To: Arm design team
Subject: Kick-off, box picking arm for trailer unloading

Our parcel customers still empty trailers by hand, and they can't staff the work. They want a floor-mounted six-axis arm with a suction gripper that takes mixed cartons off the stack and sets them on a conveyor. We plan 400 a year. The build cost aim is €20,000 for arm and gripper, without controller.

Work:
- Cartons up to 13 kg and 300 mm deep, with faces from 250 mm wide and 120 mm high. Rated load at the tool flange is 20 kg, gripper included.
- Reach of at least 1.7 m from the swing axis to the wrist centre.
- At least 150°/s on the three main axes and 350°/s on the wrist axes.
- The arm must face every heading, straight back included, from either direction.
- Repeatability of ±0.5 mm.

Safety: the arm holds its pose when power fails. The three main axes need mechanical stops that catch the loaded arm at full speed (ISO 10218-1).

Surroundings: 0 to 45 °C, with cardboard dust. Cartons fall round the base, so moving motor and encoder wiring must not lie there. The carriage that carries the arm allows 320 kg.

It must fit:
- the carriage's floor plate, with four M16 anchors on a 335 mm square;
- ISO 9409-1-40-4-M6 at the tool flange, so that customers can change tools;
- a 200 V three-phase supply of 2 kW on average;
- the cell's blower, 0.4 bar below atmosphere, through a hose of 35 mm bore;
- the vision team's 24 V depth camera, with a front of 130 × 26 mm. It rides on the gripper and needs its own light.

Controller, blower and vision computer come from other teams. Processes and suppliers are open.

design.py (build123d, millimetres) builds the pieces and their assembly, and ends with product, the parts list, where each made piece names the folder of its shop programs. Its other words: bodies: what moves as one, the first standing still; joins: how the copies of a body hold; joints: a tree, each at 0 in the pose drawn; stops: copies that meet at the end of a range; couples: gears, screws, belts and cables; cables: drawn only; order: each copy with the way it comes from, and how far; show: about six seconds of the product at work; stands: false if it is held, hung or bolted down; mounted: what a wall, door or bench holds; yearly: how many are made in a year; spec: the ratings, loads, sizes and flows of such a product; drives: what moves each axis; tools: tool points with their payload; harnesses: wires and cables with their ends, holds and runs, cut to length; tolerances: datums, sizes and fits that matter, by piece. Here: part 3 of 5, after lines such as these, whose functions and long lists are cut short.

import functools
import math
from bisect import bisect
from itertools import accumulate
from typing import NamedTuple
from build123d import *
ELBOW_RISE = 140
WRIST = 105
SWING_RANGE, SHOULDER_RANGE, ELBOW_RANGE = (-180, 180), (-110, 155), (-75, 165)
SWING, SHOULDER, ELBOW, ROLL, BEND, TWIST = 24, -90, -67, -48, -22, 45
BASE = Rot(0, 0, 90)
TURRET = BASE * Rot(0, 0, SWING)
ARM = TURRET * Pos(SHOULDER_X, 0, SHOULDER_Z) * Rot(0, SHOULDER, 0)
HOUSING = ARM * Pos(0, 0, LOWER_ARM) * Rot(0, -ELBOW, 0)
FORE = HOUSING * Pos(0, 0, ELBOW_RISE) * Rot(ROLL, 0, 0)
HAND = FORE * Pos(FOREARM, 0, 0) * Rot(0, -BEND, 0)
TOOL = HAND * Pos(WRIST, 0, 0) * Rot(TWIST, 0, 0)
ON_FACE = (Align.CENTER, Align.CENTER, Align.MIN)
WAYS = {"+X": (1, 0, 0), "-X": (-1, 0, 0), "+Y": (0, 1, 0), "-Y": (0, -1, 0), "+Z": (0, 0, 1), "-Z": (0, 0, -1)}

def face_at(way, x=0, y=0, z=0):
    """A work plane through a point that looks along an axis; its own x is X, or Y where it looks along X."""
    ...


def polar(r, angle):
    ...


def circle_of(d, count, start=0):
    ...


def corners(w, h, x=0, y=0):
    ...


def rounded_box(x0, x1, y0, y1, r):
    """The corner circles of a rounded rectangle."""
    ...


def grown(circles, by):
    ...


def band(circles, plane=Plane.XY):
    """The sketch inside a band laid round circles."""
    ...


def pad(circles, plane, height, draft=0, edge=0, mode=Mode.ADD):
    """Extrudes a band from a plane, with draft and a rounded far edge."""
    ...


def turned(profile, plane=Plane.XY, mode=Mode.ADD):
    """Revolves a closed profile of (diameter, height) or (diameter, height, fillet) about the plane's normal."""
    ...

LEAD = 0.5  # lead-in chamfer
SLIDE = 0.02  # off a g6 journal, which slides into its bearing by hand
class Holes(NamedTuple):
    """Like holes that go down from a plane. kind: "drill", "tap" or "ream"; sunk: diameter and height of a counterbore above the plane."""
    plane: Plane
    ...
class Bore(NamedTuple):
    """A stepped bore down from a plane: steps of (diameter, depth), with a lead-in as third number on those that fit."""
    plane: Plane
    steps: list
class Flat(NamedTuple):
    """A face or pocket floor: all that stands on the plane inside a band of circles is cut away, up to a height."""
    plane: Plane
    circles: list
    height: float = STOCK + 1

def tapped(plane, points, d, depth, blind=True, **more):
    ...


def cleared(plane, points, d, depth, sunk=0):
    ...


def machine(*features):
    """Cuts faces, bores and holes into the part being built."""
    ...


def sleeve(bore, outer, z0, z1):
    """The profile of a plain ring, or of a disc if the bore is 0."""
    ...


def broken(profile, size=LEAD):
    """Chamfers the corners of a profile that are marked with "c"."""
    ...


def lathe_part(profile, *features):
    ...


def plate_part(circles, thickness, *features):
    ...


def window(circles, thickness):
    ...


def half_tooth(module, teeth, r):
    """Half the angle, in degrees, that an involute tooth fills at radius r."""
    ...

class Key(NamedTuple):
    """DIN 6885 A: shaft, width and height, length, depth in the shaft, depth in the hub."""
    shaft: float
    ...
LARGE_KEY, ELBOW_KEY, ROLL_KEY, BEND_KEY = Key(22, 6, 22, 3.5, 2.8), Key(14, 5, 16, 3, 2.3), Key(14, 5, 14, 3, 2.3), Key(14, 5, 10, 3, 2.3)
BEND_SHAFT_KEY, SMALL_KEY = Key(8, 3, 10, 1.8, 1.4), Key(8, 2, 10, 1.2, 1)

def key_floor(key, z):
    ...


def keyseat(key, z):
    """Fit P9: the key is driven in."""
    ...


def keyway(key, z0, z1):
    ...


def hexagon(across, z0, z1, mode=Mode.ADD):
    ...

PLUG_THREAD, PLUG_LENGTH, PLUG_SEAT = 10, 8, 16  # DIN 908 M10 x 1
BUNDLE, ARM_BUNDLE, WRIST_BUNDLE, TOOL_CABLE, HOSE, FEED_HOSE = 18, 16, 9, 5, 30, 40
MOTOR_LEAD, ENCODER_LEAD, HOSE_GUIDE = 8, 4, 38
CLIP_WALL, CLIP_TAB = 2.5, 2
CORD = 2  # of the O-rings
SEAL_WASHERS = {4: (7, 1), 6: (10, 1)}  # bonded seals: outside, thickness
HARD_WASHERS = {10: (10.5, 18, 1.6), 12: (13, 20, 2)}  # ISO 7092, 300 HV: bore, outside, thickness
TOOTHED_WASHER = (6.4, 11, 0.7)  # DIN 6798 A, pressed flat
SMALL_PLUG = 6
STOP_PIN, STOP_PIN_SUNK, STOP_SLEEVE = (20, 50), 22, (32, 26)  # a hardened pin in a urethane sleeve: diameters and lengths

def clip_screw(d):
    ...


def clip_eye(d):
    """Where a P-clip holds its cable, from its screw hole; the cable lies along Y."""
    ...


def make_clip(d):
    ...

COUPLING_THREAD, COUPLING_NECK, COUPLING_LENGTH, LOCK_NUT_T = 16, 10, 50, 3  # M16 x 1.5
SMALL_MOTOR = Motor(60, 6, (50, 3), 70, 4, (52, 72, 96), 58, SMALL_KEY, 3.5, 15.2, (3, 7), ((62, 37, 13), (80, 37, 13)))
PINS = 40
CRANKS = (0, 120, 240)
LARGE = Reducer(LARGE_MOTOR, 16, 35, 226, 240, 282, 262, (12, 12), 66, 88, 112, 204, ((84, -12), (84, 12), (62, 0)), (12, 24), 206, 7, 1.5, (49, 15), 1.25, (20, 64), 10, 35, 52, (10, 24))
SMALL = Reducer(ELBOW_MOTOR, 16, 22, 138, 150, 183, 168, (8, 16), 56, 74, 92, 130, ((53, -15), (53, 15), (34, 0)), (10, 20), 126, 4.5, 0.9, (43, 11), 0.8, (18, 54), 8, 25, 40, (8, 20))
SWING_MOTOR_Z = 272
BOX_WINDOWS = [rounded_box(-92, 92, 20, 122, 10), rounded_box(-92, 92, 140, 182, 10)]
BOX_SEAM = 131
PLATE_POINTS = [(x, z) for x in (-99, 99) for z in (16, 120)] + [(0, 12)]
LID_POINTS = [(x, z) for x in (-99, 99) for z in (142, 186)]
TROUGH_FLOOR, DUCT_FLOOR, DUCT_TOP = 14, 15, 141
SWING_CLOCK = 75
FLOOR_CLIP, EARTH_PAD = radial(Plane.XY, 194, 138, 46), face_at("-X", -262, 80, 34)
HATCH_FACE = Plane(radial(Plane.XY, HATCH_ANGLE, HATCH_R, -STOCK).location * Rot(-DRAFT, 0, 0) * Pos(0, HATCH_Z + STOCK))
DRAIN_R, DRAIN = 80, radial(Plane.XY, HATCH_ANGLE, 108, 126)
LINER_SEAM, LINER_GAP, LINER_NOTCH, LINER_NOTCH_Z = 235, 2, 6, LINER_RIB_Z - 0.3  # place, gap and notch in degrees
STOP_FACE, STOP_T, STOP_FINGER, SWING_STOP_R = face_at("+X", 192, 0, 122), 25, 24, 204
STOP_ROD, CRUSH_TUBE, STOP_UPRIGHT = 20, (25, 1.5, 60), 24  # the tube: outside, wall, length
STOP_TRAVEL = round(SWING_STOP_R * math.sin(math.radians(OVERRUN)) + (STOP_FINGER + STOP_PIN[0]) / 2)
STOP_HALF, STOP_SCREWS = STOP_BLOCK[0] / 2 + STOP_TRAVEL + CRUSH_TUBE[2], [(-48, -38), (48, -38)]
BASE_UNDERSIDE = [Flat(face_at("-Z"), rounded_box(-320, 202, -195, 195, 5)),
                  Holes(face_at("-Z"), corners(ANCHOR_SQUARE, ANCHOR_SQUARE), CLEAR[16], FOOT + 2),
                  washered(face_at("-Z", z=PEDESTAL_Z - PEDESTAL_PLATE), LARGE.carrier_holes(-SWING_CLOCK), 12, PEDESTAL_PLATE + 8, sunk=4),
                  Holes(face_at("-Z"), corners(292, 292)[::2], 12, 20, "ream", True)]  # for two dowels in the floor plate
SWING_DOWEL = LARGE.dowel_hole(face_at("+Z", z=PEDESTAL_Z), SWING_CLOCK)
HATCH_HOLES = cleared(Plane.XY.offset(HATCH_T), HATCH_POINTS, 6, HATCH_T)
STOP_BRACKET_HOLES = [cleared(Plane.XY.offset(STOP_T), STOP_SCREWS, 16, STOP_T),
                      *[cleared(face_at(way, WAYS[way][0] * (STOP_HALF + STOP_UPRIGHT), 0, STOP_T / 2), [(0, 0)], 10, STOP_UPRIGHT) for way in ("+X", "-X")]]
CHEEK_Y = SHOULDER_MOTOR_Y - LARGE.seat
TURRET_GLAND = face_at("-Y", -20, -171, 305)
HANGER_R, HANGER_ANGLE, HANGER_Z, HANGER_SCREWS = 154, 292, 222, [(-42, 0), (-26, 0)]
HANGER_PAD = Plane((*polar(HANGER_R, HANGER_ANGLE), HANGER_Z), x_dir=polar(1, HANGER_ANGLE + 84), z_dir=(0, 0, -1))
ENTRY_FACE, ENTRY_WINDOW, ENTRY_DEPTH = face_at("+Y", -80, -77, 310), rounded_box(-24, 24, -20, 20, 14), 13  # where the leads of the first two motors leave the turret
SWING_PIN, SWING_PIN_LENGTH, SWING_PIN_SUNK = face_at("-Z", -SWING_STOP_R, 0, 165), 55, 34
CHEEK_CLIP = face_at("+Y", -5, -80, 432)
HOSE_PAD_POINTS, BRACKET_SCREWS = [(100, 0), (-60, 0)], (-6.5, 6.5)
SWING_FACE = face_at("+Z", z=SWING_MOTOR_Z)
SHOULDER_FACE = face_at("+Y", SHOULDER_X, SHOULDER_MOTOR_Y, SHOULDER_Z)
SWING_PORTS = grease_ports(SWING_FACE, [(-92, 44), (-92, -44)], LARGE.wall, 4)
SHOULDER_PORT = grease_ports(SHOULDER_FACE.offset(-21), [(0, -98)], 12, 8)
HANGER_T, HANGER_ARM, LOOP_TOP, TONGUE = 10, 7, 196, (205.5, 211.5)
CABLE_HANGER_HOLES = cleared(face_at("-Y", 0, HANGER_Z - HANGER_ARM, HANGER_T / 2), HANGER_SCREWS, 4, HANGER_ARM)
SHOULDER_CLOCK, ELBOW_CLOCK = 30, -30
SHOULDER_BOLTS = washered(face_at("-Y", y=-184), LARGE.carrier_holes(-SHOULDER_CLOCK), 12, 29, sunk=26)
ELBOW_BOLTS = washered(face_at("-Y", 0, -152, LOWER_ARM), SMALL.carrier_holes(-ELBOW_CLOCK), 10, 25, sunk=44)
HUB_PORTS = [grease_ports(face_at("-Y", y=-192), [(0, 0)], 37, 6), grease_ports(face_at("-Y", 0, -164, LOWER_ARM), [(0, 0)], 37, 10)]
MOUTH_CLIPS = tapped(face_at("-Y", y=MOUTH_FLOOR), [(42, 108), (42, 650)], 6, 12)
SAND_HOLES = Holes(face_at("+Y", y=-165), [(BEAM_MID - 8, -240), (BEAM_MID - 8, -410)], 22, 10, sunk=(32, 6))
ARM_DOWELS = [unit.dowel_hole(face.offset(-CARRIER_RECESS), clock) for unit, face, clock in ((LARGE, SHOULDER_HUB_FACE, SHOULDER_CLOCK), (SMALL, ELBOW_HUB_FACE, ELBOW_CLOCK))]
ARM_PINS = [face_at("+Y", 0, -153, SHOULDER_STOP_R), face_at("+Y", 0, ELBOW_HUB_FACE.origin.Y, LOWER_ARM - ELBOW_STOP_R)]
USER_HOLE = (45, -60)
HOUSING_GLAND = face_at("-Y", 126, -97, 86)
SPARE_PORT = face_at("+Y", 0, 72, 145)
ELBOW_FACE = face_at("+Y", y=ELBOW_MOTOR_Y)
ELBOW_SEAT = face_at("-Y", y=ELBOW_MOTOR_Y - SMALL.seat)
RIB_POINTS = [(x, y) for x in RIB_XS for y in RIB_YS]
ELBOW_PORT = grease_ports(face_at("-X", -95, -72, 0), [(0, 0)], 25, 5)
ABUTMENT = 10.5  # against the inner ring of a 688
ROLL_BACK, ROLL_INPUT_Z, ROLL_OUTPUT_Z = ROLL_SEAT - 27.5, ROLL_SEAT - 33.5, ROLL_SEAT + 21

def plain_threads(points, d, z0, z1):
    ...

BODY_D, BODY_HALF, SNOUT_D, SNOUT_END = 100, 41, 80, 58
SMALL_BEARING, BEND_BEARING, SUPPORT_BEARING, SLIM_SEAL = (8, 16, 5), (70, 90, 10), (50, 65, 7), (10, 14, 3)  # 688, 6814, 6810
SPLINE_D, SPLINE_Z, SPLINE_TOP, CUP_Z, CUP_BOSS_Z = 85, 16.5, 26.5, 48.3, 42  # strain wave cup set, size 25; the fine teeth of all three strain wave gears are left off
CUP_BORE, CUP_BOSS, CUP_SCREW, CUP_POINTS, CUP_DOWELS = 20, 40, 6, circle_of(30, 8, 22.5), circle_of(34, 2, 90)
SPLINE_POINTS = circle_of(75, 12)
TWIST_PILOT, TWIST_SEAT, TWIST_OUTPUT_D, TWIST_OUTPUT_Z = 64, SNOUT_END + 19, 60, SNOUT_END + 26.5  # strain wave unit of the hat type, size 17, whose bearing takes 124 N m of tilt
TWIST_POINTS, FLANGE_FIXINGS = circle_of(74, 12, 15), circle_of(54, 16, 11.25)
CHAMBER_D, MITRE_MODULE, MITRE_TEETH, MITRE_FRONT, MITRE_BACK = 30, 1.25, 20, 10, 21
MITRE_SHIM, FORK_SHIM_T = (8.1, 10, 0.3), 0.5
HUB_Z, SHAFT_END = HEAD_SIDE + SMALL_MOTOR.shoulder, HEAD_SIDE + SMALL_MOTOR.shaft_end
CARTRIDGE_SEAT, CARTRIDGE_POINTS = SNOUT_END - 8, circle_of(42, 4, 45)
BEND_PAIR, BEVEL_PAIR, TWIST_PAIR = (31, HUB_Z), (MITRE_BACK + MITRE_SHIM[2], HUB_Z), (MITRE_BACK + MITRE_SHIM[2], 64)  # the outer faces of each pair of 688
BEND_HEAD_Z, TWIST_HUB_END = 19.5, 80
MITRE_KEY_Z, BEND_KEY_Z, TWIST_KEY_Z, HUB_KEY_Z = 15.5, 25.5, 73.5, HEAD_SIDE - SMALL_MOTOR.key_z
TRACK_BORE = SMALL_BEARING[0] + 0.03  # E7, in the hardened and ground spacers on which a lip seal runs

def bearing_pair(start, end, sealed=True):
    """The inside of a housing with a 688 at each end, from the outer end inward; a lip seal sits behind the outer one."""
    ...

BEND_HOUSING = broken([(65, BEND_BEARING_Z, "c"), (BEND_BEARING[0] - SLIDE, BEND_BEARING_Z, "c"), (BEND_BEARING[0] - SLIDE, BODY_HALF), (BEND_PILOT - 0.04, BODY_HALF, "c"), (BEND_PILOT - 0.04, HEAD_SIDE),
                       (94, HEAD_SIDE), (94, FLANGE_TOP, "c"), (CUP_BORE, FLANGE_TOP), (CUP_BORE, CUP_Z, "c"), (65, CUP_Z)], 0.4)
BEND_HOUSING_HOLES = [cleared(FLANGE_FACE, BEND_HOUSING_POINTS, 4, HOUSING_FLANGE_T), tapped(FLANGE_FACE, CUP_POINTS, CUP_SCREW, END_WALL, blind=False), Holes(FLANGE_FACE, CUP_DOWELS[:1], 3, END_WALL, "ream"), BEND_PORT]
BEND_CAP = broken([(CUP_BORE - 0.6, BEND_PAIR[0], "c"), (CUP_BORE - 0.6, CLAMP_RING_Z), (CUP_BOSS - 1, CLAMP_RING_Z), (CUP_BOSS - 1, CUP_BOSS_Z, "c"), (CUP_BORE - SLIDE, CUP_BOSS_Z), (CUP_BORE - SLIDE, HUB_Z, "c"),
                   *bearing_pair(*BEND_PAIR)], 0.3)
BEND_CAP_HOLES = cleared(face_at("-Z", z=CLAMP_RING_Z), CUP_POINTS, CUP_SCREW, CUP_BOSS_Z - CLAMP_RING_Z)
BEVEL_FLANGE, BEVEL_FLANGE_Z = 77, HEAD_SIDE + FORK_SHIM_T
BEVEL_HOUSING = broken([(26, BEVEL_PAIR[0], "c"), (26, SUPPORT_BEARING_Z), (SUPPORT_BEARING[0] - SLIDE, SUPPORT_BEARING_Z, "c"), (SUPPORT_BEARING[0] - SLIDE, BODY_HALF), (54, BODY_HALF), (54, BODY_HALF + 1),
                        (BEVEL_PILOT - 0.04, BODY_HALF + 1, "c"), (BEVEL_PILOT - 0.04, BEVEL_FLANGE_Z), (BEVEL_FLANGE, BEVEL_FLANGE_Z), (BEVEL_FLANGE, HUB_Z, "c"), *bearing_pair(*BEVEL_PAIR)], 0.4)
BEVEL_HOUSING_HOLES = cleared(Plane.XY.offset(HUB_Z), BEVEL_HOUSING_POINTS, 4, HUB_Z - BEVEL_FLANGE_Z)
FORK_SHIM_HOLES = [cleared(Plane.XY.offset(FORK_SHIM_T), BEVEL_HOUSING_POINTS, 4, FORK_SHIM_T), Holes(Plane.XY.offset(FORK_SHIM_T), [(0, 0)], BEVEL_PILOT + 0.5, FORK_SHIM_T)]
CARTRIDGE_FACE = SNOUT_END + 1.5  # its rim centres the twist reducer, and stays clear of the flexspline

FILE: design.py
CARTRIDGE = broken([(25, TWIST_PAIR[0], "c"), (25, CARTRIDGE_SEAT), (TWIST_PILOT - SLIDE, CARTRIDGE_SEAT, "c"), (TWIST_PILOT - SLIDE, CARTRIDGE_FACE, "c"), (25, CARTRIDGE_FACE), (25, TWIST_PAIR[1], "c"),
                    *bearing_pair(*TWIST_PAIR, sealed=False)], 0.4)
CARTRIDGE_HOLES = [cleared(Plane.XY.offset(CARTRIDGE_SEAT + 6), CARTRIDGE_POINTS, 3, 6, sunk=4), Holes(Plane.XY.offset(CARTRIDGE_FACE), circle_of(30, 4), 3.4, CARTRIDGE_FACE - CARTRIDGE_SEAT)]

# ISO 9409-1-40-4-M6
TOOL_SPIGOT, TOOL_POINTS, TOOL_DOWEL, TOOL_STEP = 50, circle_of(40, 4, 45), [(20, 0)], WRIST - 6
TOOL_FLANGE = broken([(0, TWIST_OUTPUT_Z + 3), (46, TWIST_OUTPUT_Z + 3), (46, TWIST_OUTPUT_Z), (TWIST_OUTPUT_D, TWIST_OUTPUT_Z), (TWIST_OUTPUT_D, TWIST_OUTPUT_Z - 3, "c"), (64, TWIST_OUTPUT_Z - 3, "c"), (64, TOOL_STEP, "c"),
                      (TOOL_SPIGOT - 0.03, TOOL_STEP), (TOOL_SPIGOT - 0.03, WRIST, "c"), (25, WRIST, "c"), (25, TOOL_STEP), (0, TOOL_STEP)])
TWIST_PORT = tapped(Plane.XY.offset(TOOL_STEP), [(0, 0)], SMALL_PLUG, TOOL_STEP - TWIST_OUTPUT_Z - 3, blind=False)
TOOL_FLANGE_HOLES = [cleared(Plane.XY.offset(TWIST_OUTPUT_Z + 10.5), FLANGE_FIXINGS, 3, 10.5, sunk=10), tapped(Plane.XY.offset(WRIST), TOOL_POINTS, 6, 10),
                     Holes(Plane.XY.offset(WRIST), TOOL_DOWEL, 6, 6, "ream", True), TWIST_PORT]


def make_bend_housing():
    return lathe_part(BEND_HOUSING, *BEND_HOUSING_HOLES)


def make_bend_cap():
    return lathe_part(BEND_CAP, BEND_CAP_HOLES)


def make_bevel_housing():
    return lathe_part(BEVEL_HOUSING, BEVEL_HOUSING_HOLES)


def make_fork_shim():
    return lathe_part(sleeve(0, BEVEL_FLANGE, 0, FORK_SHIM_T), *FORK_SHIM_HOLES)


def make_twist_cartridge():
    return lathe_part(CARTRIDGE, *CARTRIDGE_HOLES)


def spacer(start, end, bore=8.1):
    """Lies between the inner rings of a bearing pair, so that the shaft's screw doesn't clamp through the balls; the lip seal runs on it."""
    return broken([(bore, start + SMALL_BEARING[2]), (SLIM_SEAL[0], start + SMALL_BEARING[2], "c"), (SLIM_SEAL[0], end - SMALL_BEARING[2], "c"), (bore, end - SMALL_BEARING[2])], 0.2)


def make_bend_spacer():
    return lathe_part(spacer(*BEND_PAIR, TRACK_BORE))


def make_bevel_spacer():
    return lathe_part(spacer(*BEVEL_PAIR, TRACK_BORE))


def make_twist_spacer():
    return lathe_part(spacer(*TWIST_PAIR))


class Shaft(NamedTuple):
    """A headed shaft whose end screw clamps all that sits on it."""
    head: float
    end: float
    keys: tuple
    key: Key = SMALL_KEY

    @property
    def profile(self):
        return broken([(0, self.head - 2), (11, self.head - 2, "c"), (11, self.head), (self.key.shaft, self.head), (self.key.shaft, self.end, "c"), (0, self.end)], 0.3)

    @property
    def thread(self):
        return tapped(Plane.XY.offset(self.end), [(0, 0)], *SMALL_MOTOR.end_thread)


MITRE_SHAFT, BEND_SHAFT = Shaft(MITRE_FRONT, SHAFT_END, (MITRE_KEY_Z, HUB_KEY_Z)), Shaft(BEND_HEAD_Z, SHAFT_END, (BEND_KEY_Z, HUB_KEY_Z), BEND_SHAFT_KEY)
TWIST_SHAFT = Shaft(MITRE_FRONT, TWIST_HUB_END - 0.3, (MITRE_KEY_Z, TWIST_KEY_Z))


def keyed_shaft(spec):
    with BuildPart() as shaft:
        turned(spec.profile)
        machine(spec.thread)
        for z in spec.keys:
            keyseat(spec.key, z)
    return shaft.part


def make_mitre_shaft():
    return keyed_shaft(MITRE_SHAFT)


def make_bend_shaft():
    return keyed_shaft(BEND_SHAFT)


def make_twist_shaft():
    return keyed_shaft(TWIST_SHAFT)


def make_tool_flange():
    return lathe_part(TOOL_FLANGE, *TOOL_FLANGE_HOLES)


def make_mitre_gear():
    """Straight teeth on a cone of 45 degrees whose apex is the origin."""
    r, inner, slant = MITRE_MODULE * MITRE_TEETH / 2, 0.7, math.sqrt(0.5)
    back_cone, virtual = r / slant, MITRE_TEETH / slant
    flank = [(r + h * slant, r - h * slant, 180 / MITRE_TEETH - half_tooth(MITRE_MODULE, virtual, back_cone + h) / slant + 0.15) for h in [MITRE_MODULE * k for k in (-1.25, -0.5, 0.25, 1.1)]]
    gap = [Vector(*polar(radius, side * angle), z) for side in (1, -1) for radius, z, angle in flank[::side]]
    tip, tip_z = 2 * (r + MITRE_MODULE * slant), r - MITRE_MODULE * slant
    with BuildPart() as gear:
        turned([(8, MITRE_FRONT), (4 * r * inner - 2 * MITRE_FRONT, MITRE_FRONT), (tip * inner, tip_z * inner), (tip, tip_z), (2 * r - 4, r + 2), (18, r + 2),
                (18, MITRE_BACK - 0.7), (ABUTMENT, MITRE_BACK - 0.7), (ABUTMENT, MITRE_BACK), (8, MITRE_BACK)])
        with PolarLocations(0, MITRE_TEETH):
            add(Solid.make_loft([Wire.make_polygon([p * k for p in gap]) for k in (inner - 0.05, 1.05)], True), mode=Mode.SUBTRACT)
        keyway(SMALL_KEY, MITRE_FRONT, MITRE_BACK)
    return gear.part


def make_bend_circular_spline():
    return lathe_part(broken([(63.1, SPLINE_Z), (SPLINE_D, SPLINE_Z, "c"), (SPLINE_D, SPLINE_TOP, "c"), (63.1, SPLINE_TOP)]), cleared(Plane.XY.offset(SPLINE_TOP), SPLINE_POINTS, 4, SPLINE_TOP - SPLINE_Z))


def make_bend_flexspline():
    seat, boss = Plane.XY.offset(CUP_Z), CUP_Z - CUP_BOSS_Z
    return lathe_part([(CUP_BORE, CUP_Z), (CUP_BOSS, CUP_Z), (CUP_BOSS, CUP_Z - 1), (58, CUP_Z - 1), (62, CUP_Z - 3), (62, SPLINE_TOP + 1), (62.7, SPLINE_TOP), (62.7, SPLINE_Z + 1), (60.8, SPLINE_Z + 1),
                       (60.8, CUP_Z - 3.3), (57.4, CUP_Z - 1.6), (CUP_BOSS, CUP_Z - 1.6), (CUP_BOSS, CUP_BOSS_Z), (CUP_BORE, CUP_BOSS_Z)], cleared(seat, CUP_POINTS, CUP_SCREW, boss), Holes(seat, CUP_DOWELS, 3.02, boss))


def wave_generator(d, foot, hub_end, z0, z1, key=SMALL_KEY):
    """Its hub stands on a bearing at the foot; the cam with its thin bearing runs from z0 to z1."""
    way = math.copysign(1, z1 - foot)
    with BuildPart() as plug:
        turned([(8, foot), (ABUTMENT, foot), (ABUTMENT, foot + 0.7 * way), (18, foot + 0.7 * way), (18, z0), (d, z0), (d, z1), (d - 4, z1), (d - 4, z1 - 2 * way), (d - 10, z1 - 2 * way), (d - 10, z1),
                (14, z1), (14, hub_end), (8, hub_end)])
        keyway(key, *sorted((foot, hub_end)))
    return plug.part


def make_bend_wave_generator():
    return wave_generator(60.6, BEND_PAIR[0], BEND_HEAD_Z, SPLINE_TOP, SPLINE_Z + 1, BEND_SHAFT_KEY)


def make_twist_wave_generator():
    return wave_generator(42, TWIST_PAIR[1], TWIST_HUB_END, TWIST_SEAT + 1, TWIST_OUTPUT_Z - 0.3)


def make_twist_reducer_housing():
    """The crossed roller bearing's outer ring, with the flexspline."""
    race, brim = TWIST_OUTPUT_D + 0.1, SNOUT_END + 3
    return lathe_part(broken([(TWIST_PILOT, SNOUT_END, "c"), (SNOUT_D, SNOUT_END, "c"), (SNOUT_D, TWIST_SEAT), (race, TWIST_SEAT), (race, TWIST_SEAT - 5), (race + 6, TWIST_SEAT - 8), (race, TWIST_SEAT - 11), (race, brim),
                              (43.2, brim), (43.2, TWIST_OUTPUT_Z), (42.2, TWIST_OUTPUT_Z), (42.2, brim - 0.6), (TWIST_PILOT, brim - 0.6)], 0.3),
                      cleared(Plane.XY.offset(TWIST_SEAT), TWIST_POINTS, 3, TWIST_SEAT - SNOUT_END))


def make_twist_reducer_output():
    """The inner ring, with the circular spline."""
    d = TWIST_OUTPUT_D
    with BuildPart() as output:
        turned([(43.5, TWIST_OUTPUT_Z), (d, TWIST_OUTPUT_Z), (d, TWIST_SEAT - 5), (d + 6, TWIST_SEAT - 8), (d, TWIST_SEAT - 11), (d, SNOUT_END + 4), (46, SNOUT_END + 4), (46, TWIST_SEAT + 1), (43.5, TWIST_SEAT + 1)])
        plain_threads(FLANGE_FIXINGS, 3, TWIST_OUTPUT_Z - 6, TWIST_OUTPUT_Z)
    return output.part


# ---------------------------------------------------------------- connector box at the rear of the base
GASKET_T, GASKET_SET, PANEL_T, BOARD_T = 2, 1.7, 4, 1.6
PANEL_HALF, PANEL_LOW, PANEL_HIGH = 108, 5, 195
SOCKET_SPOTS = [(-35, 44), (-35, 96)]  # power, signals
SOCKET_BODY, SOCKET_CUTOUT, SOCKET_POINTS, SOCKET_FLANGE_T, SOCKET_HEIGHT = (93.5, 43), (82, 35), corners(103, 32), 4, 27  # heavy-duty connector, size 16 B
INSERT_BACK, HOOD_HEIGHT = 8, 76
JUNCTION_AT, JUNCTION_SIZE, JUNCTION_POINTS = (58, 71), (60, 90), corners(50, 80)
BOARD_POST = 8
CELL_D, CELL_LENGTH, CELL_SCREW = 18.5, 50.5, (0, 172)  # ER18505


def centred(w, h, r, x=0, y=0):
    return rounded_box(x - w / 2, x + w / 2, y - h / 2, y + h / 2, r)


def shifted(points, *spots):
    return [(x + u, y + v) for u, v in spots for x, y in points]


PANEL_FACE = Plane.XY.offset(PANEL_T)

BOX_GASKET = rounded_box(1 - PANEL_HALF, PANEL_HALF - 1, PANEL_LOW + 1, PANEL_HIGH - 1, 5)
BOX_GASKET_CUTS = [*[window(opening, GASKET_T) for opening in BOX_WINDOWS], cleared(Plane.XY.offset(GASKET_T), PLATE_POINTS + LID_POINTS, 4, GASKET_T)]
CONNECTOR_PLATE = rounded_box(-PANEL_HALF, PANEL_HALF, PANEL_LOW, BOX_SEAM - 0.5, 5)
CONNECTOR_PLATE_CUTS = [cleared(PANEL_FACE, PLATE_POINTS, 4, PANEL_T), *[window(centred(*SOCKET_CUTOUT, 2, *spot), PANEL_T) for spot in SOCKET_SPOTS],
                        tapped(PANEL_FACE, shifted(SOCKET_POINTS, *SOCKET_SPOTS), 4, PANEL_T, blind=False), tapped(PANEL_FACE, shifted(JUNCTION_POINTS, JUNCTION_AT), 3, PANEL_T, blind=False)]
BATTERY_COVER = rounded_box(-PANEL_HALF, PANEL_HALF, BOX_SEAM + 0.5, PANEL_HIGH, 5)
BATTERY_COVER_CUTS = [cleared(PANEL_FACE, LID_POINTS, 4, PANEL_T), cleared(PANEL_FACE, [CELL_SCREW], 6, PANEL_T)]


def make_box_gasket():
    return plate_part(BOX_GASKET, GASKET_T, *BOX_GASKET_CUTS)


def make_connector_plate():
    return plate_part(CONNECTOR_PLATE, PANEL_T, *CONNECTOR_PLATE_CUTS)


def make_battery_cover():
    return plate_part(BATTERY_COVER, PANEL_T, *BATTERY_COVER_CUTS)


BOARD_HOLE, BOARD_CORNER = 3.2, 2


def bare_board(size, points):
    return plate_part(centred(*size, BOARD_CORNER), BOARD_T, Holes(Plane.XY.offset(BOARD_T), points, BOARD_HOLE, BOARD_T))


def make_encoder_board():
    return bare_board(JUNCTION_SIZE, JUNCTION_POINTS)


def make_base_socket():
    """Bulkhead housing with its insert and two locking levers."""
    (w, h), lever = SOCKET_BODY, [(-30, 14, 6), (-22, SOCKET_HEIGHT + 9, 6)]
    with BuildPart() as socket:
        pad(centred(113, h, 4), Plane.XY, SOCKET_FLANGE_T)
        pad(centred(w, h, 5), Plane.XY, SOCKET_HEIGHT)
        pad(centred(78, 34, 2), face_at("-Z"), INSERT_BACK)
        pad(centred(70, 28, 2), Plane.XY.offset(12), SOCKET_HEIGHT, mode=Mode.SUBTRACT)
        for side in (h / 2 + 2, -h / 2):
            for hand in (1, -1):
                pad([(hand * x, z, r) for x, z, r in lever], face_at("-Y", y=side), 2)
        machine(cleared(Plane.XY.offset(SOCKET_FLANGE_T), SOCKET_POINTS, 4, SOCKET_FLANGE_T))
    return socket.part


def make_hood():
    with BuildPart() as hood:
        pad(centred(*SOCKET_BODY, 5), Plane.XY, HOOD_HEIGHT - 20, 1, 3)
        pad(centred(69.8, 27.8, 2), face_at("-Z"), 12)
        hexagon(30, HOOD_HEIGHT - 20, HOOD_HEIGHT - 14)
        turned([(0, HOOD_HEIGHT - 14), (28, HOOD_HEIGHT - 14), (28, HOOD_HEIGHT, 4), (0, HOOD_HEIGHT)])
    return hood.part


def make_backup_cell():
    return lathe_part(broken([(0, -CELL_LENGTH / 2), (CELL_D, -CELL_LENGTH / 2, "c"), (CELL_D, CELL_LENGTH / 2, "c"), (0, CELL_LENGTH / 2)]))


def make_nut(d, across, height):
    bevel = 0.06 * across
    with BuildPart() as nut:
        hexagon(across, 0, height)
        turned([(d, 0), (across, 0), (1.16 * across, bevel), (1.16 * across, height - bevel), (across, height), (d, height)], mode=Mode.INTERSECT)
    return nut.part


# ---------------------------------------------------------------- what the hose and the tool's lead ride on
DECK_T, RAIL_T, BRACKET_T, RAIL_POST, TOOL_BOX_POST = 4, 12, 6, 20, 40
SHEET_T, BEND_R = 2, 2
TOOL_BOX = (-14, 236, -110, -38)
LID_COUPLING, LID_COUPLING_HOLE = (215, -74), COUPLING_THREAD + 0.4
SUPPLY_AT, SUPPLY_SIZE, SUPPLY_POINTS = (175, -74), (76, 46), corners(66, 36)
RAIL_CLIPS = [(x, 13) for x in (60, 350, 630)]
BRACKET_RISE = 48
GROMMET_HOLE = 10

DECK_FACE, RAIL_FACE, BRACKET_FACE = (Plane.XY.offset(thickness) for thickness in (DECK_T, RAIL_T, BRACKET_T))
ELBOW_DECK = rounded_box(TOOL_BOX[0] - 2, TOOL_BOX[1] + 2, TOOL_BOX[2] - 2, 46, 5)
ELBOW_DECK_CUTS = [cleared(DECK_FACE, RIB_POINTS, 6, DECK_T), Holes(DECK_FACE, [USER_HOLE], GROMMET_HOLE, DECK_T), tapped(DECK_FACE, shifted(SUPPLY_POINTS, SUPPLY_AT), 3, DECK_T, blind=False)]
RAIL_POINTS, TOOL_BOX_POINTS = RIB_POINTS[1::2], RIB_POINTS[::2]
HOSE_RAIL = rounded_box(-10, 650, -5, 40, 5)
HOSE_RAIL_CUTS = [cleared(RAIL_FACE, RAIL_POINTS, 6, RAIL_T), tapped(RAIL_FACE, RAIL_CLIPS, 6, RAIL_T, blind=False)]
HOSE_BRACKET = rounded_box(-15, BRACKET_RISE + 9, -9, 9, 4)
HOSE_BRACKET_CUTS = [cleared(BRACKET_FACE, [(x, 0) for x in BRACKET_SCREWS], 6, BRACKET_T), tapped(BRACKET_FACE, [(BRACKET_RISE, 0)], 6, BRACKET_T, blind=False)]
CORNER_RELIEF, CORNER_GAP = 1, 0.3


def make_elbow_deck():
    return plate_part(ELBOW_DECK, DECK_T, *ELBOW_DECK_CUTS)


def make_hose_rail():
    return plate_part(HOSE_RAIL, RAIL_T, *HOSE_RAIL_CUTS)


def make_hose_guide():
    """A hinged ring with flared mouths, in which the hose slides with its two leads."""
    with BuildPart() as guide:
        add(make_clip(HOSE_GUIDE))
        fillet([edge for edge in guide.edges().filter_by(GeomType.CIRCLE) if abs(edge.radius - HOSE_GUIDE / 2) < 0.01], 2)
    return guide.part


def make_hose_bracket():
    return plate_part(HOSE_BRACKET, BRACKET_T, *HOSE_BRACKET_CUTS)


def channel(plane, x0, x1, back, lips, length):
    """Bent sheet of U section: its outside runs from x0 to x1, with the back at one y and the lips at the other."""
    low, high = sorted((back, 2 * lips - back))
    with BuildSketch(plane, mode=Mode.PRIVATE) as profile:
        add(band(rounded_box(x0, x1, low, high, BEND_R + SHEET_T)))
        add(band(rounded_box(x0 + SHEET_T, x1 - SHEET_T, low + SHEET_T, high - SHEET_T, BEND_R)), mode=Mode.SUBTRACT)
        with Locations(((x0 + x1) / 2, back)):
            Rectangle(x1 - x0 + 2, high - low, mode=Mode.INTERSECT)
    extrude(profile.sketch, amount=length, dir=plane.z_dir)


def make_tool_box():
    """A pan, open below, that stands on z = 0."""
    (x0, x1, y0, y1), top, bend = TOOL_BOX, TOOL_BOX_POST + SHEET_T, BEND_R + SHEET_T
    with BuildPart() as pan:
        channel(face_at("+X", x0 + bend), y0, y1, top, 0, x1 - x0 - 2 * bend)
        channel(face_at("-Y", y=y1 - bend), x0, x1, top, 0, y1 - y0 - 2 * bend)
        with Locations(*[((x0 + x1) / 2, y) for y in (y0 + SHEET_T / 2, y1 - SHEET_T / 2)]):
            Box(x1 - x0, SHEET_T, top - bend - CORNER_RELIEF, align=ON_FACE)
        with Locations(*[(x, (y0 + y1) / 2) for x in (x0 + SHEET_T / 2, x1 - SHEET_T / 2)]):
            Box(SHEET_T, y1 - y0 - 2 * (SHEET_T + CORNER_GAP), top - bend - CORNER_RELIEF, align=ON_FACE)
        machine(cleared(Plane.XY.offset(top), TOOL_BOX_POINTS, 6, SHEET_T), Holes(Plane.XY.offset(top), [LID_COUPLING], LID_COUPLING_HOLE, SHEET_T))
    return pan.part


def barbs(d, z, way, count=3):
    """A hose tail that starts at z."""
    return [point for k in range(count) for point in ((d - 1.6, z + way * (6 + 7 * k)), (d, z + way * (6 + 7 * k)), (d, z + way * (7 + 7 * k)), (d - 1.6, z + way * (11 + 7 * k)))]


COUPLER_LENGTH, COUPLER_BORE = 125, 20  # between hoses of 25 and 35 bore
HOSE_COUPLER = [(COUPLER_BORE, -28), (22, -28), (25, -22), (25, 0), (HOSE - 1, 0), (HOSE, 0.5), (HOSE, COUPLER_LENGTH - 40), (FEED_HOSE, COUPLER_LENGTH - 20), (FEED_HOSE, COUPLER_LENGTH),
                (35, COUPLER_LENGTH), (35, COUPLER_LENGTH + 22), (32, COUPLER_LENGTH + 28), (COUPLER_BORE, COUPLER_LENGTH + 28)]


def make_hose_coupler():
    return lathe_part(HOSE_COUPLER)


CLAMP_WIDTH, CLAMP_BAND, CLAMP_INSET = 7, 0.6, 4


def make_hose_cuff(d):
    """The soft end of a suction hose."""
    return lathe_part(sleeve(d - 5.4, d, 0, 20))


def make_hose_clamp(d):
    """A stepless ear clamp, pinched shut."""
    with BuildPart() as clamp:
        turned(sleeve(0, d + 2 * CLAMP_BAND, 0, CLAMP_WIDTH))
        pad(rounded_box(0, d / 2 + 4, -4.5, 4.5, 1), Plane.XY, CLAMP_WIDTH)
        Hole(d / 2)
    return clamp.part


# ---------------------------------------------------------------- gripper: z is the distance from the tool flange, y is up
GRIPPER_HALF, GRIPPER_LOW, BACK_HIGH, FRONT_HIGH, TRAY_HIGH = 103, -123, 125, 188, 35
GRIPPER_PLATE_T, FLANGE_RECESS, GRIPPER_FRONT = 10, 3, 180
FRONT_PLATE_Z = GRIPPER_FRONT - GRIPPER_PLATE_T
TRAY_SCREW_YS = (-100, 15)
MANIFOLD_SIZE, MANIFOLD_T, PLENUM, PLENUM_DEPTH, FOAM_T = (204, 108), 16, (176, 80), 11, 8
SUCTION_FACE = GRIPPER_FRONT + GASKET_SET + MANIFOLD_T + GASKET_T + FOAM_T
MANIFOLD_SPOTS = [(0, -66), (0, 134)]
MANIFOLD_POINTS = [(x, y) for x in (-95, 0, 95) for y in (-47, 47)]
# One pad alone stays sealed up to 10.8 N m of peel, and is given half of that: 3.6 kg in a carton 300 deep. A heavier carton that is too low to cover both pads is taken from above,
# where there is no peel and one pad has twice its weight at 0.7 g. A nozzle limits what an uncovered cell leaks.
SUCTION_CELL, CELL_PITCH, NOZZLE_D, VACUUM_BAR = 40, 48, 2, 0.4
NOZZLES = [(CELL_PITCH * i / 2, CELL_PITCH * j / 2) for i in (-3, -1, 1, 3) for j in (-1, 1)]
HOSE_PORTS, SENSOR_PORTS = [(70, -90), (-70, 158)], [(-55, -50), (55, 115)]
BRANCH_HOSE, BARB_THREAD, BARB_LENGTH, SENSOR_LENGTH = 25, 24, 34, 36
CAMERA_Y, CAMERA_SIZE, CAMERA_POINTS, CAMERA_BACK, CAMERA_EAR = 20, (130, 26), [(-73, 0), (73, 0)], 24, 3
LAMP_Y, LAMP_SLOT, LAMP_SIZE, LAMP_POINTS, DIFFUSER_T = 58, (120, 12), (150, 38), corners(140, 28), 3

GRIPPER_FACE = Plane.XY.offset(GRIPPER_PLATE_T)
EDGE_THREADS = [tapped(face_at(way, WAYS[way][0] * GRIPPER_HALF, 0, GRIPPER_PLATE_T / 2), [(y, 0) for y in TRAY_SCREW_YS], 4, 10) for way in ("+X", "-X")]
BACK_PLATE = rounded_box(-GRIPPER_HALF, GRIPPER_HALF, GRIPPER_LOW, BACK_HIGH, 4)
BACK_PLATE_SEAT = [Bore(face_at("-Z"), [(TOOL_SPIGOT, FLANGE_RECESS, LEAD)]), cleared(face_at("-Z", z=FLANGE_RECESS), TOOL_POINTS, 6, GRIPPER_PLATE_T - FLANGE_RECESS),
                   Holes(face_at("-Z", z=FLANGE_RECESS), TOOL_DOWEL, 6, GRIPPER_PLATE_T - FLANGE_RECESS, "ream"),
                   Holes(face_at("-Z", z=FLANGE_RECESS), [(0, 0)], 9, GRIPPER_PLATE_T - FLANGE_RECESS),  # over the grease plug
                   Holes(GRIPPER_FACE, [(x, -88) for x in (-45, 0, 45)], 9, GRIPPER_PLATE_T)]
TAB_T, TAB_COUPLING, COUPLING_TAB = 3, (0, -22), rounded_box(-18, 18, -37, 6, 3)
TAB_SCREWS = [(-11, 0), (11, 0)]
TAB_THREADS = [tapped(face_at("+Y", x, BACK_HIGH, GRIPPER_PLATE_T / 2), TAB_SCREWS, 4, 10) for x in (52, 12)]  # for the tool lead and the camera's data lead
COUPLING_TAB_CUTS = [cleared(Plane.XY.offset(TAB_T), TAB_SCREWS, 4, TAB_T), Holes(Plane.XY.offset(TAB_T), [TAB_COUPLING], LID_COUPLING_HOLE, TAB_T)]
FRONT_PLATE = rounded_box(-GRIPPER_HALF, GRIPPER_HALF, GRIPPER_LOW, FRONT_HIGH, 4)
FRONT_PLATE_WINDOWS = [window(grown(centred(*CAMERA_SIZE, 6, 0, CAMERA_Y), 0.5), GRIPPER_PLATE_T), window(centred(*LAMP_SLOT, 5, 0, LAMP_Y), GRIPPER_PLATE_T)]
FRONT_PLATE_HOLES = [cleared(GRIPPER_FACE, shifted(MANIFOLD_POINTS, *MANIFOLD_SPOTS), 4, GRIPPER_PLATE_T), tapped(GRIPPER_FACE, shifted(CAMERA_POINTS, (0, CAMERA_Y)), 4, GRIPPER_PLATE_T, blind=False),
                     tapped(GRIPPER_FACE, shifted(LAMP_POINTS, (0, LAMP_Y)), 3, GRIPPER_PLATE_T, blind=False), tapped(GRIPPER_FACE, HOSE_PORTS, BARB_THREAD, GRIPPER_PLATE_T, blind=False, fine=1.5),
                     tapped(GRIPPER_FACE, SENSOR_PORTS, PLUG_THREAD, GRIPPER_PLATE_T, blind=False, fine=1)]
TRAY_SCREW_ZS = (GRIPPER_PLATE_T / 2 - FLANGE_RECESS, GRIPPER_FRONT - GRIPPER_PLATE_T / 2)
TRAY_HOLES = [cleared(face_at(way, side * (GRIPPER_HALF + SHEET_T)), [(y, side * z) for y in TRAY_SCREW_YS for z in TRAY_SCREW_ZS], 4, SHEET_T) for way, side in (("+X", 1), ("-X", -1))]
PAD_RIM = 3
MANIFOLD, PAD = centred(*MANIFOLD_SIZE, 4), centred(*[size - 2 * PAD_RIM for size in MANIFOLD_SIZE], 8)
MANIFOLD_CUTS = [Flat(face_at("-Z", z=PLENUM_DEPTH), centred(*PLENUM, 10), PLENUM_DEPTH), Holes(face_at("-Z", z=PLENUM_DEPTH), NOZZLES, NOZZLE_D, MANIFOLD_T - PLENUM_DEPTH), tapped(face_at("-Z"), MANIFOLD_POINTS, 4, 10)]
MANIFOLD_GASKET_CUTS = [window(centred(*PLENUM, 10), GASKET_T), cleared(Plane.XY.offset(GASKET_T), MANIFOLD_POINTS, 4, GASKET_T)]
BACKING_CUTS = [Holes(Plane.XY.offset(GASKET_T), NOZZLES, NOZZLE_D + 2, GASKET_T)]
FOAM_CUTS = [window(centred(SUCTION_CELL, SUCTION_CELL, 8, *nozzle), FOAM_T) for nozzle in NOZZLES]
DIFFUSER = grown(centred(*LAMP_SLOT, 1), 4)


def make_back_plate():
    return plate_part(BACK_PLATE, GRIPPER_PLATE_T, *BACK_PLATE_SEAT, *EDGE_THREADS, *TAB_THREADS)


def make_coupling_tab():
    return plate_part(COUPLING_TAB, TAB_T, *COUPLING_TAB_CUTS)


def make_front_plate():
    return plate_part(FRONT_PLATE, GRIPPER_PLATE_T, *FRONT_PLATE_WINDOWS, *FRONT_PLATE_HOLES, *EDGE_THREADS)


def make_gripper_tray():
    with BuildPart() as tray:
        channel(Plane.XY.offset(-FLANGE_RECESS), -GRIPPER_HALF - SHEET_T, GRIPPER_HALF + SHEET_T, GRIPPER_LOW - SHEET_T, TRAY_HIGH, GRIPPER_FRONT + FLANGE_RECESS)
        machine(*TRAY_HOLES)
    return tray.part


def make_manifold():
    return plate_part(MANIFOLD, MANIFOLD_T, *MANIFOLD_CUTS)


def make_manifold_gasket():
    return plate_part(MANIFOLD, GASKET_T, *MANIFOLD_GASKET_CUTS)


def make_pad_backing():
    return plate_part(PAD, GASKET_T, *BACKING_CUTS)


def make_foam_pad():
    return plate_part(PAD, FOAM_T, *FOAM_CUTS)


def make_diffuser():
    return plate_part(DIFFUSER, DIFFUSER_T)


def make_lamp_board():
    return bare_board(LAMP_SIZE, LAMP_POINTS)


def make_supply_board():
    return bare_board(SUPPLY_SIZE, SUPPLY_POINTS)


def make_camera():
    """Its ears lie on z = 0 and it looks along -Z."""
    with BuildPart() as camera:
        pad(centred(*CAMERA_SIZE, 6), Plane.XY.offset(-GRIPPER_PLATE_T - 8), GRIPPER_PLATE_T + 8 + CAMERA_BACK)
        pad([(x, y, 6) for x, y in CAMERA_POINTS], Plane.XY, CAMERA_EAR)
        machine(cleared(Plane.XY.offset(CAMERA_EAR), CAMERA_POINTS, 4, CAMERA_EAR), Holes(face_at("-Z", z=-GRIPPER_PLATE_T - 8), [(-42, 0), (10, 0), (42, 0)], 14, 1.5))
    return camera.part


def make_hose_barb():
    with BuildPart() as barb:
        tail = barbs(20, 8, 1)
        turned([(0, -9), (BARB_THREAD, -9), (BARB_THREAD, 8), (tail[0][0], 8), *tail, (tail[0][0], BARB_LENGTH), (0, BARB_LENGTH)])
        hexagon(27, 0, 8)
        Hole(7.5)
    return barb.part


Y_LEGS, Y_COLLAR, Y_TIP = [(0, HOSE), (120, BRANCH_HOSE), (-120, BRANCH_HOSE)], 16, 36  # angle and hose of each leg
FORK_AT = Pos(33, 240, -28) * Rot(-100, 0, 0)
BRANCH_WAYS = [(100, [(145, 80, 70), (53, 43, 21), (63, -4, 4)], 87), (75, [(-77, 137, 46)], 45)]  # lead from the leg, control points, lead to the barb: no bend is tighter than 3 diameters inside
BRANCH_BORE, BARB_ROOT = 19, 9


def make_hose_y_piece():
    with BuildPart() as fork:
        Sphere(HOSE / 2 + 1.5)
        for angle, d in Y_LEGS:
            tail = BRANCH_BORE if angle else d - 5
            turned([(0, 0), (d + 1, 0), (d + 1, Y_COLLAR), (tail, Y_COLLAR), (tail, Y_TIP - 5), (tail + 1, Y_TIP - 5), (tail - 1, Y_TIP), (0, Y_TIP)], Plane.XY.rotated((0, angle, 0)))
        for angle, d in Y_LEGS:
            turned(sleeve(0, d - 10, -2, Y_TIP), Plane.XY.rotated((0, angle, 0)), Mode.SUBTRACT)
    return fork.part


def make_branch_hose(k):
    """From a leg of the Y piece to the barb of a manifold."""
    leg, (lead, controls, tail) = Plane(FORK_AT * Rot(0, Y_LEGS[k + 1][0], 0)), BRANCH_WAYS[k]
    start, tip = (leg.offset(z) for z in (Y_COLLAR, Y_TIP + 1))
    near, end = (Vector(*HOSE_PORTS[k], FRONT_PLATE_Z - z) for z in (BARB_LENGTH + 1, BARB_ROOT))
    with BuildPart() as hose:
        with BuildLine() as way:
            Line(start.origin, tip.origin)
            Bezier(tip.origin, tip.offset(lead).origin, *controls, near - (0, 0, tail), near)
            Line(near, end)
        with BuildSketch(start) as wall:
            Circle(BRANCH_HOSE / 2)
            Circle(BRANCH_BORE / 2, mode=Mode.SUBTRACT)
        sweep(wall.sketch, way.wire())
    return hose.part


def make_vacuum_sensor():
    with BuildPart() as sensor:
        turned([(3, 0), (3, -PLUG_LENGTH), (PLUG_THREAD, -PLUG_LENGTH), (PLUG_THREAD, 6), (16, 6), (16, SENSOR_LENGTH, 2), (0, SENSOR_LENGTH), (0, 0)])
        hexagon(14, 0, 6)
    return sensor.part


# ---------------------------------------------------------------- where each copy sits, and how it gets there
PLACES, BODIES, JOINS, JOINTS, COUPLES = {}, {"base": []}, [], [], []
FLIP = Rot(180, 0, 0)


def spot(frame, x=0, y=0, z=0):
    return [round(v, 4) for v in (frame * Pos(x, y, z)).position]


def heading(frame, x=0, y=0, z=0):
    return [round(v, 7) for v in ((frame * Pos(x, y, z)).position - frame.position).normalized()]


def up(z):
    return Pos(0, 0, z)


def turn(angle):
    return Rot(0, 0, angle)


def place(piece, body, *frames):
    known = PLACES.setdefault(piece, [])
    names = [f"{piece}-{len(known) + k + 1}" for k in range(len(frames))]
    known.extend(frames)
    BODIES.setdefault(body, []).extend(names)
    return names


def last(piece):
    return f"{piece}-{len(PLACES[piece])}"


def join(piece, other, how):
    JOINS.append([last(piece), last(other), how])


def step(names, frame, travel):
    """Copies that come in along a frame's z axis, from the side that the travel's sign gives."""
    return {"put": names, "from": heading(frame, z=travel), "travel": abs(travel)}


def fit(piece, body, frame, travel, into=None, how="press"):
    names = place(piece, body, frame)
    if into:
        join(piece, into, how)
    return step(names, frame, travel)


def fit_all(piece, body, frame, points, travel):
    return step(place(piece, body, *[frame * Pos(*point) for point in points]), frame, travel)


def screws(body, frame, points, d, length):
    return fit_all(f"Screw M{d}x{length}", body, frame, points, length + 2)


def screws_in(body, frame, holes, d, length):
    return screws(body, frame * holes.plane.location, holes.points, d, length)


def sealed_screws(body, frame, points, d, length):
    """Screws whose holes lead into a sealed room, each on a bonded seal."""
    return [fit_all(f"Seal washer M{d}", body, frame, points, length + 2), screws(body, frame * up(SEAL_WASHERS[d][1]), points, d, length)]


def carrier_screws(body, frame, holes, d, length):
    """The screws of a reducer's output, on hardened washers; a bead of flange sealant rings their holes."""
    seat = frame * holes.plane.location
    return [fit_all(f"Hard washer M{d}", body, seat, holes.points, length + 12), screws(body, seat * up(HARD_WASHERS[d][2]), holes.points, d, length)]


def carrier_dowel(unit, body, frame, hole, casting):
    return fit("Dowel {}x{}".format(*unit.dowel), body, frame * hole.plane.location * Pos(*hole.points[0], -hole.depth), 20, casting)


def stop_pin(body, seat, casting):
    return [fit("Stop pin", body, seat * up(-STOP_PIN_SUNK), 45, casting), fit("Stop sleeve", body, seat * up(1), 40, "Stop pin")]


def socket_plug(piece, body, seat):
    return fit(piece, body, seat * up(-0.5), 12)


def plugs(body, frame, ports):
    return fit_all("Grease plug", body, frame * ports.plane.location, ports.points, 20)


def key_in(piece, key, body, shaft, z, owner):
    return fit(piece, body, shaft * key_floor(key, z).location, 10, owner)


def bench(name, steps, frame, travel):
    """A group that is built aside and then put in whole."""
    return [{"group": name, "steps": steps}, step(["@" + name], frame, travel)]


def bearing(code, frame, travel, inner_body, outer_body, seat=None):
    names = place(f"Bearing {code} inner ring", inner_body, frame) + place(f"Bearing {code} outer ring", outer_body, frame)
    if seat:
        join(f"Bearing {code} outer ring", seat, "press")
    return step(names, frame, travel)


def hinge(name, on, moves, frame, **more):
    JOINTS.append({"name": name, "type": "hinge", "on": on, "moves": moves, "at": spot(frame), "axis": heading(frame, z=1), **more})


def geared(body, on, frame, drive, follower, driver, **how):
    """A body that turns on another and follows a joint."""
    hinge(body, on, body, frame)
    COUPLES.append({"follows": body, "drive": drive, "between": [follower, driver], **how})


CLIPS = {}


def put_along(names, frame, way_out):
    return {"put": names, "path": [[round(math.hypot(*move) * v, 3) for v in heading(frame, *move)] for move in way_out]}


def clip(name, d, body, frame, length, way_out=((0, 0, 8),), piece=None):
    """A P-clip, or a piece of its form, with its screw."""
    piece = piece or f"P-clip {d}"
    steps = [put_along(place(piece, body, frame), frame, way_out)]
    CLIPS[name] = (last(piece), frame * clip_eye(d))
    return steps + ([screws(body, frame * up(CLIP_TAB), [(0, 0)], clip_screw(d), length)] if length else [])


# Outstretched, with a carton of 14.5 kg and 300 deep on the level gripper, the shoulder holds 1190 N m, the elbow 450 and bend or roll 78.
# With such a carton the controller keeps the gripper under 0.7 g, which the suction and the twist unit's bearing allow; the peaks are for light cartons and for stops.
# Rated torque is motor x ratio x efficiency: elbow 6 x 121 x 0.8, roll 1.91 x 87 x 0.55 (its reducer allows 82), bend 1.27 x 89 x 0.73, twist 0.64 x 51 x 0.7.
# name, links, frame, angle as drawn, range from the upright pose, rated and peak N m, degrees a second
AXES = [("swing", "base", "turret", TURRET * up(SWING_MOTOR_Z - LARGE.seat), SWING, SWING_RANGE, 1400, 3400, 197),
        ("shoulder", "turret", "lower arm", ARM * face_at("+Y", y=CHEEK_Y).location, SHOULDER, SHOULDER_RANGE, 1400, 3400, 175),
        ("elbow", "lower arm", "elbow housing", HOUSING * ELBOW_SEAT.location, ELBOW, ELBOW_RANGE, 580, 1500, 187),
        ("roll", "elbow housing", "forearm", FORE * face_at("+X", ROLL_OUTPUT_Z).location, ROLL, (-200, 200), 82, 178, 400),
        ("bend", "forearm", "wrist", HAND * face_at("-Y").location, BEND, (-140, 140), 82, 178, 400),
        ("twist", "wrist", "gripper", TOOL * face_at("+X", TWIST_SEAT - WRIST - 8).location, TWIST, (-360, 360), 21, 44, 600)]
for axis, parent, child, pivot, drawn, travel, *_ in AXES:
    hinge(axis, parent, child, pivot, range=[end - drawn for end in travel])


def reducer(axis, size, unit, frame, on_case, on_carrier, angle, sense):
    """The parts of a cycloidal reducer whose carrier stands at an angle, and turns with its joint (1) or against it (-1)."""
    carrier, crank_angle = frame * turn(angle), -PINS * angle
    names = place(f"{size} reducer case", on_case, frame) + place(f"{size} reducer carrier", on_carrier, carrier)
    cranks = [carrier * Pos(*polar(unit.crank_r, a)) * turn(crank_angle) for a in CRANKS]
    for k, crank in enumerate(cranks, 1):
        names += place(f"{size} reducer crank", f"{axis} crank {k}", crank)
        hinge(f"{axis} crank {k}", on_carrier, f"{axis} crank {k}", crank * up(-unit.seat))
    for k, (side, letter) in enumerate(((1, "A"), (-1, "B"))):
        disc = cranks[0] * Pos(side * unit.throw, 0) * turn(-crank_angle) * Pos(-unit.crank_r, 0)
        names += place(f"{size} reducer disc {letter}", f"{axis} disc {letter}", disc)
        geared(f"{axis} disc {letter}", f"{axis} crank 1", disc * Pos(unit.crank_r, 0, sum(unit.disc_span(k)) / 2), axis, names[-1], names[0], ratio=PINS * sense, unit=True)
    COUPLES.extend({"follows": f"{axis} crank {k}", "drive": f"{axis} disc A", "between": [names[1 + k], names[-2]], "ratio": -1, "unit": True} for k in (1, 2, 3))
    return names


def motor(size, spec, axis, body, frame, rotor):
    """A servomotor and the key in its shaft."""
    names = [name for part in ("stator", "brake", "encoder") for name in place(f"{size} motor {part}", body, frame)] + place(f"{size} motor rotor", f"{axis} rotor", rotor)
    MOTORS[axis] = (spec, frame, names)
    return [{"put": names}, key_in(KEYS[spec.key], spec.key, f"{axis} rotor", rotor, spec.key_z, f"{size} motor rotor")]


def main_drive(axis, size, unit, frame, body, casting, angle, clock, lengths):
    """Shaft seal, and the motor with its input gear."""
    spec, rotor = unit.motor, frame * turn(unit.ratio * angle)
    steps = [fit(f"{size} shaft seal", body, frame * up(-spec.pilot[1] - 1) * FLIP, -20, casting),
             *bench(f"{axis} motor", [*motor(size, spec, axis, body, frame * turn(clock), rotor), fit(f"{size} input gear", f"{axis} rotor", rotor, -40),
                                      *sealed_screws(f"{axis} rotor", rotor * up(spec.end_thread[0] + 2 - unit.output) * FLIP, [(0, 0)], spec.end_thread[0], lengths[0])], frame, 220),
             screws(body, frame * up(spec.flange), spec.holes, spec.screw, lengths[1])]
    geared(f"{axis} rotor", body, frame, f"{axis} crank 1", last(f"{size} input gear"), BODIES[f"{axis} crank 1"][0], ratio=-unit.ratio / PINS, planet=True)
    return steps


MOTORS, KEYS = {}, {LARGE_KEY: "Main key", ELBOW_KEY: "Elbow key", ROLL_KEY: "Roll key", BEND_KEY: "Bend key", BEND_SHAFT_KEY: "Bend shaft key", SMALL_KEY: "Wrist key"}
SWING_DRIVE, SHOULDER_DRIVE, ELBOW_DRIVE = TURRET * SWING_FACE.location, TURRET * SHOULDER_FACE.location, HOUSING * ELBOW_FACE.location
SQUEEZED, EARTH_LUG_T = 0.4 * CORD, 1


HANGER = TURRET * HANGER_PAD.location * Rot(-90, 0, 0) * Pos(0, -HANGER_Z, -HANGER_T / 2)


def fit_swing():
    frame = SWING_DRIVE
    return [fit("Turret", "turret", TURRET, 1), fit("Swing pin", "turret", TURRET * SWING_PIN.location * up(-SWING_PIN_SUNK), 45, "Turret"),
            fit("Main case O-ring", "turret", frame * up(-LARGE.seat - SQUEEZED), -60),
            step(reducer("swing", "Main", LARGE, frame, "turret", "base", SWING_CLOCK - SWING, -1), frame, -110),
            screws("turret", frame * up(-LARGE.flange_end) * FLIP, LARGE.case_holes(), 12, 40),
            step(place("Cable hanger", "turret", HANGER), frame, -70), screws_in("turret", HANGER, CABLE_HANGER_HOLES, 4, 16),
            fit("Main carrier O-ring", "base", frame * up(SQUEEZED - LARGE.output), -20),
            *bench("base", [fit("Base", "base", BASE, 1), carrier_dowel(LARGE, "base", BASE, SWING_DOWEL, "Base"), socket_plug("Drain plug", "base", BASE * DRAIN.location),
                            fit("Floor liner", "base", BASE * up(TROUGH_FLOOR), 170, "Base", "rests"), fit("Wall liner", "base", BASE * turn(LINER_SEAM - LINER_GAP / 2), 170, "Base", "snap")], BASE, -100),
            *carrier_screws("base", BASE, BASE_UNDERSIDE[2], 12, 40)]


def fit_swing_stop():
    """It slides freely: from 174 degrees either way the turret's pin pushes it along, until it meets a tube at 182. A folded tube is replaced."""
    face = BASE * STOP_FACE.location
    rod = face * face_at("+X", z=STOP_T / 2).location
    JOINTS.append({"name": "swing stop", "type": "slide", "on": "base", "moves": "swing stop", "at": spot(rod), "axis": heading(rod, z=1), "range": [-STOP_TRAVEL, STOP_TRAVEL]})
    steps = [fit("Stop bracket", "base", face, 20), screws_in("base", face, STOP_BRACKET_HOLES[0], 16, 45)]
    slide = [fit("Stop rod", "base", rod, 1), step(place("Swing stop", "swing stop", face * up(STOP_T / 2)), rod, 140),
             *[fit("Crush tube", "base", end * up(STOP_HALF - CRUSH_TUBE[2]), 70) for end in (rod, rod * FLIP)]]
    return [*steps, *bench("swing stop", slide, face, 40), *[screws_in("base", face, holes, 10, 40) for holes in STOP_BRACKET_HOLES[1:]]]


def fit_arm_harness():
    """Once the harness has been drawn through the bare holes, its split glands, entry and clips are closed round it."""
    earth, hatch, cheek = BASE * EARTH_PAD.location, BASE * HATCH_FACE.location, TURRET * CHEEK_CLIP.location
    return [*clip("floor", BUNDLE, "base", BASE * FLOOR_CLIP.location * turn(90), 12, [(0, 0, 3), (25, 0, 0), (0, 0, 187)]),
            fit("Cable entry", "turret", TURRET * ENTRY_FACE.location, 14, "Turret"),
            *clip("cheek power", MOTOR_LEAD, "turret", cheek * turn(30), 0), *clip("cheek encoder", ENCODER_LEAD, "turret", cheek * up(CLIP_TAB) * turn(210), 0),
            put_along(place("Screw M4x10", "turret", cheek * up(2 * CLIP_TAB)), cheek, [(0, 0, 20), (0, -200, 0)]),
            fit("Cable gland", "turret", TURRET * TURRET_GLAND.location, 20),
            *[s for name, point in zip(("lower mouth", "upper mouth"), MOUTH_CLIPS.points) for s in clip(name, ARM_BUNDLE, "lower arm", ARM * MOUTH_CLIPS.plane.location * Pos(*point), 12)],
            fit("Cable gland", "elbow housing", HOUSING * HOUSING_GLAND.location, 20),
            fit("Toothed washer", "base", earth * up(EARTH_LUG_T), 10), fit("Earth screw", "base", earth * up(EARTH_LUG_T + TOOTHED_WASHER[2]), 16),
            fit("Base hatch", "base", hatch, 10), screws_in("base", hatch, HATCH_HOLES, 6, 12)]

def fit_shoulder():
    frame, angle = SHOULDER_DRIVE, SHOULDER + SHOULDER_CLOCK
    return [fit("Main case O-ring", "turret", frame * up(-LARGE.seat - SQUEEZED), -20),
            step(reducer("shoulder", "Main", LARGE, frame, "turret", "lower arm", angle, 1), frame, -70),
            screws("turret", frame * up(-LARGE.flange_end) * FLIP, LARGE.case_holes(), 12, 40),
            fit("Main carrier O-ring", "lower arm", frame * up(SQUEEZED - LARGE.output), -20),
            *bench("lower arm", [fit("Lower arm", "lower arm", ARM, 1), *[carrier_dowel(unit, "lower arm", ARM, hole, "Lower arm") for unit, hole in zip((LARGE, SMALL), ARM_DOWELS)],
                                 *[s for seat in ARM_PINS for s in stop_pin("lower arm", ARM * seat.location, "Lower arm")]], frame, -60),
            *carrier_screws("lower arm", ARM, SHOULDER_BOLTS, 12, 40),
            *main_drive("swing", "Main", LARGE, SWING_DRIVE, "turret", "Turret", SWING_CLOCK - SWING, 180, (80, 20)),
            *main_drive("shoulder", "Main", LARGE, frame, "turret", "Turret", angle, 180, (80, 20)),
            plugs("turret", TURRET, SWING_PORTS), plugs("turret", TURRET, SHOULDER_PORT), *[plugs("lower arm", ARM, port) for port in HUB_PORTS],
            *[fit("Hole plug", "lower arm", ARM * SAND_HOLES.plane.location * Pos(*point), 15, "Lower arm", "snap") for point in SAND_HOLES.points]]


def fit_elbow():
    frame, angle, body = ELBOW_DRIVE, ELBOW + ELBOW_CLOCK, "elbow housing"
    return [fit("Elbow carrier O-ring", "lower arm", frame * up(SQUEEZED - SMALL.output), 20),
            *bench("elbow", [fit("Elbow housing", body, HOUSING, 1), fit("Elbow case O-ring", body, frame * up(-SMALL.seat - SQUEEZED), -40),
                             step(reducer("elbow", "Elbow", SMALL, frame, body, "lower arm", angle, 1), frame, -80),
                             screws(body, frame * up(-SMALL.flange_end) * FLIP, SMALL.case_holes(), 8, 30),
                             fit("Port cap", body, HOUSING * SPARE_PORT.location, 20)], frame, 120),
            *carrier_screws("lower arm", ARM, ELBOW_BOLTS, 10, 35),
            *main_drive("elbow", "Elbow", SMALL, frame, body, "Elbow housing", angle, -90, (70, 20)),
            plugs(body, HOUSING, ELBOW_PORT)]


ROLL_DRIVE = HOUSING * face_at("+X", z=ELBOW_RISE).location
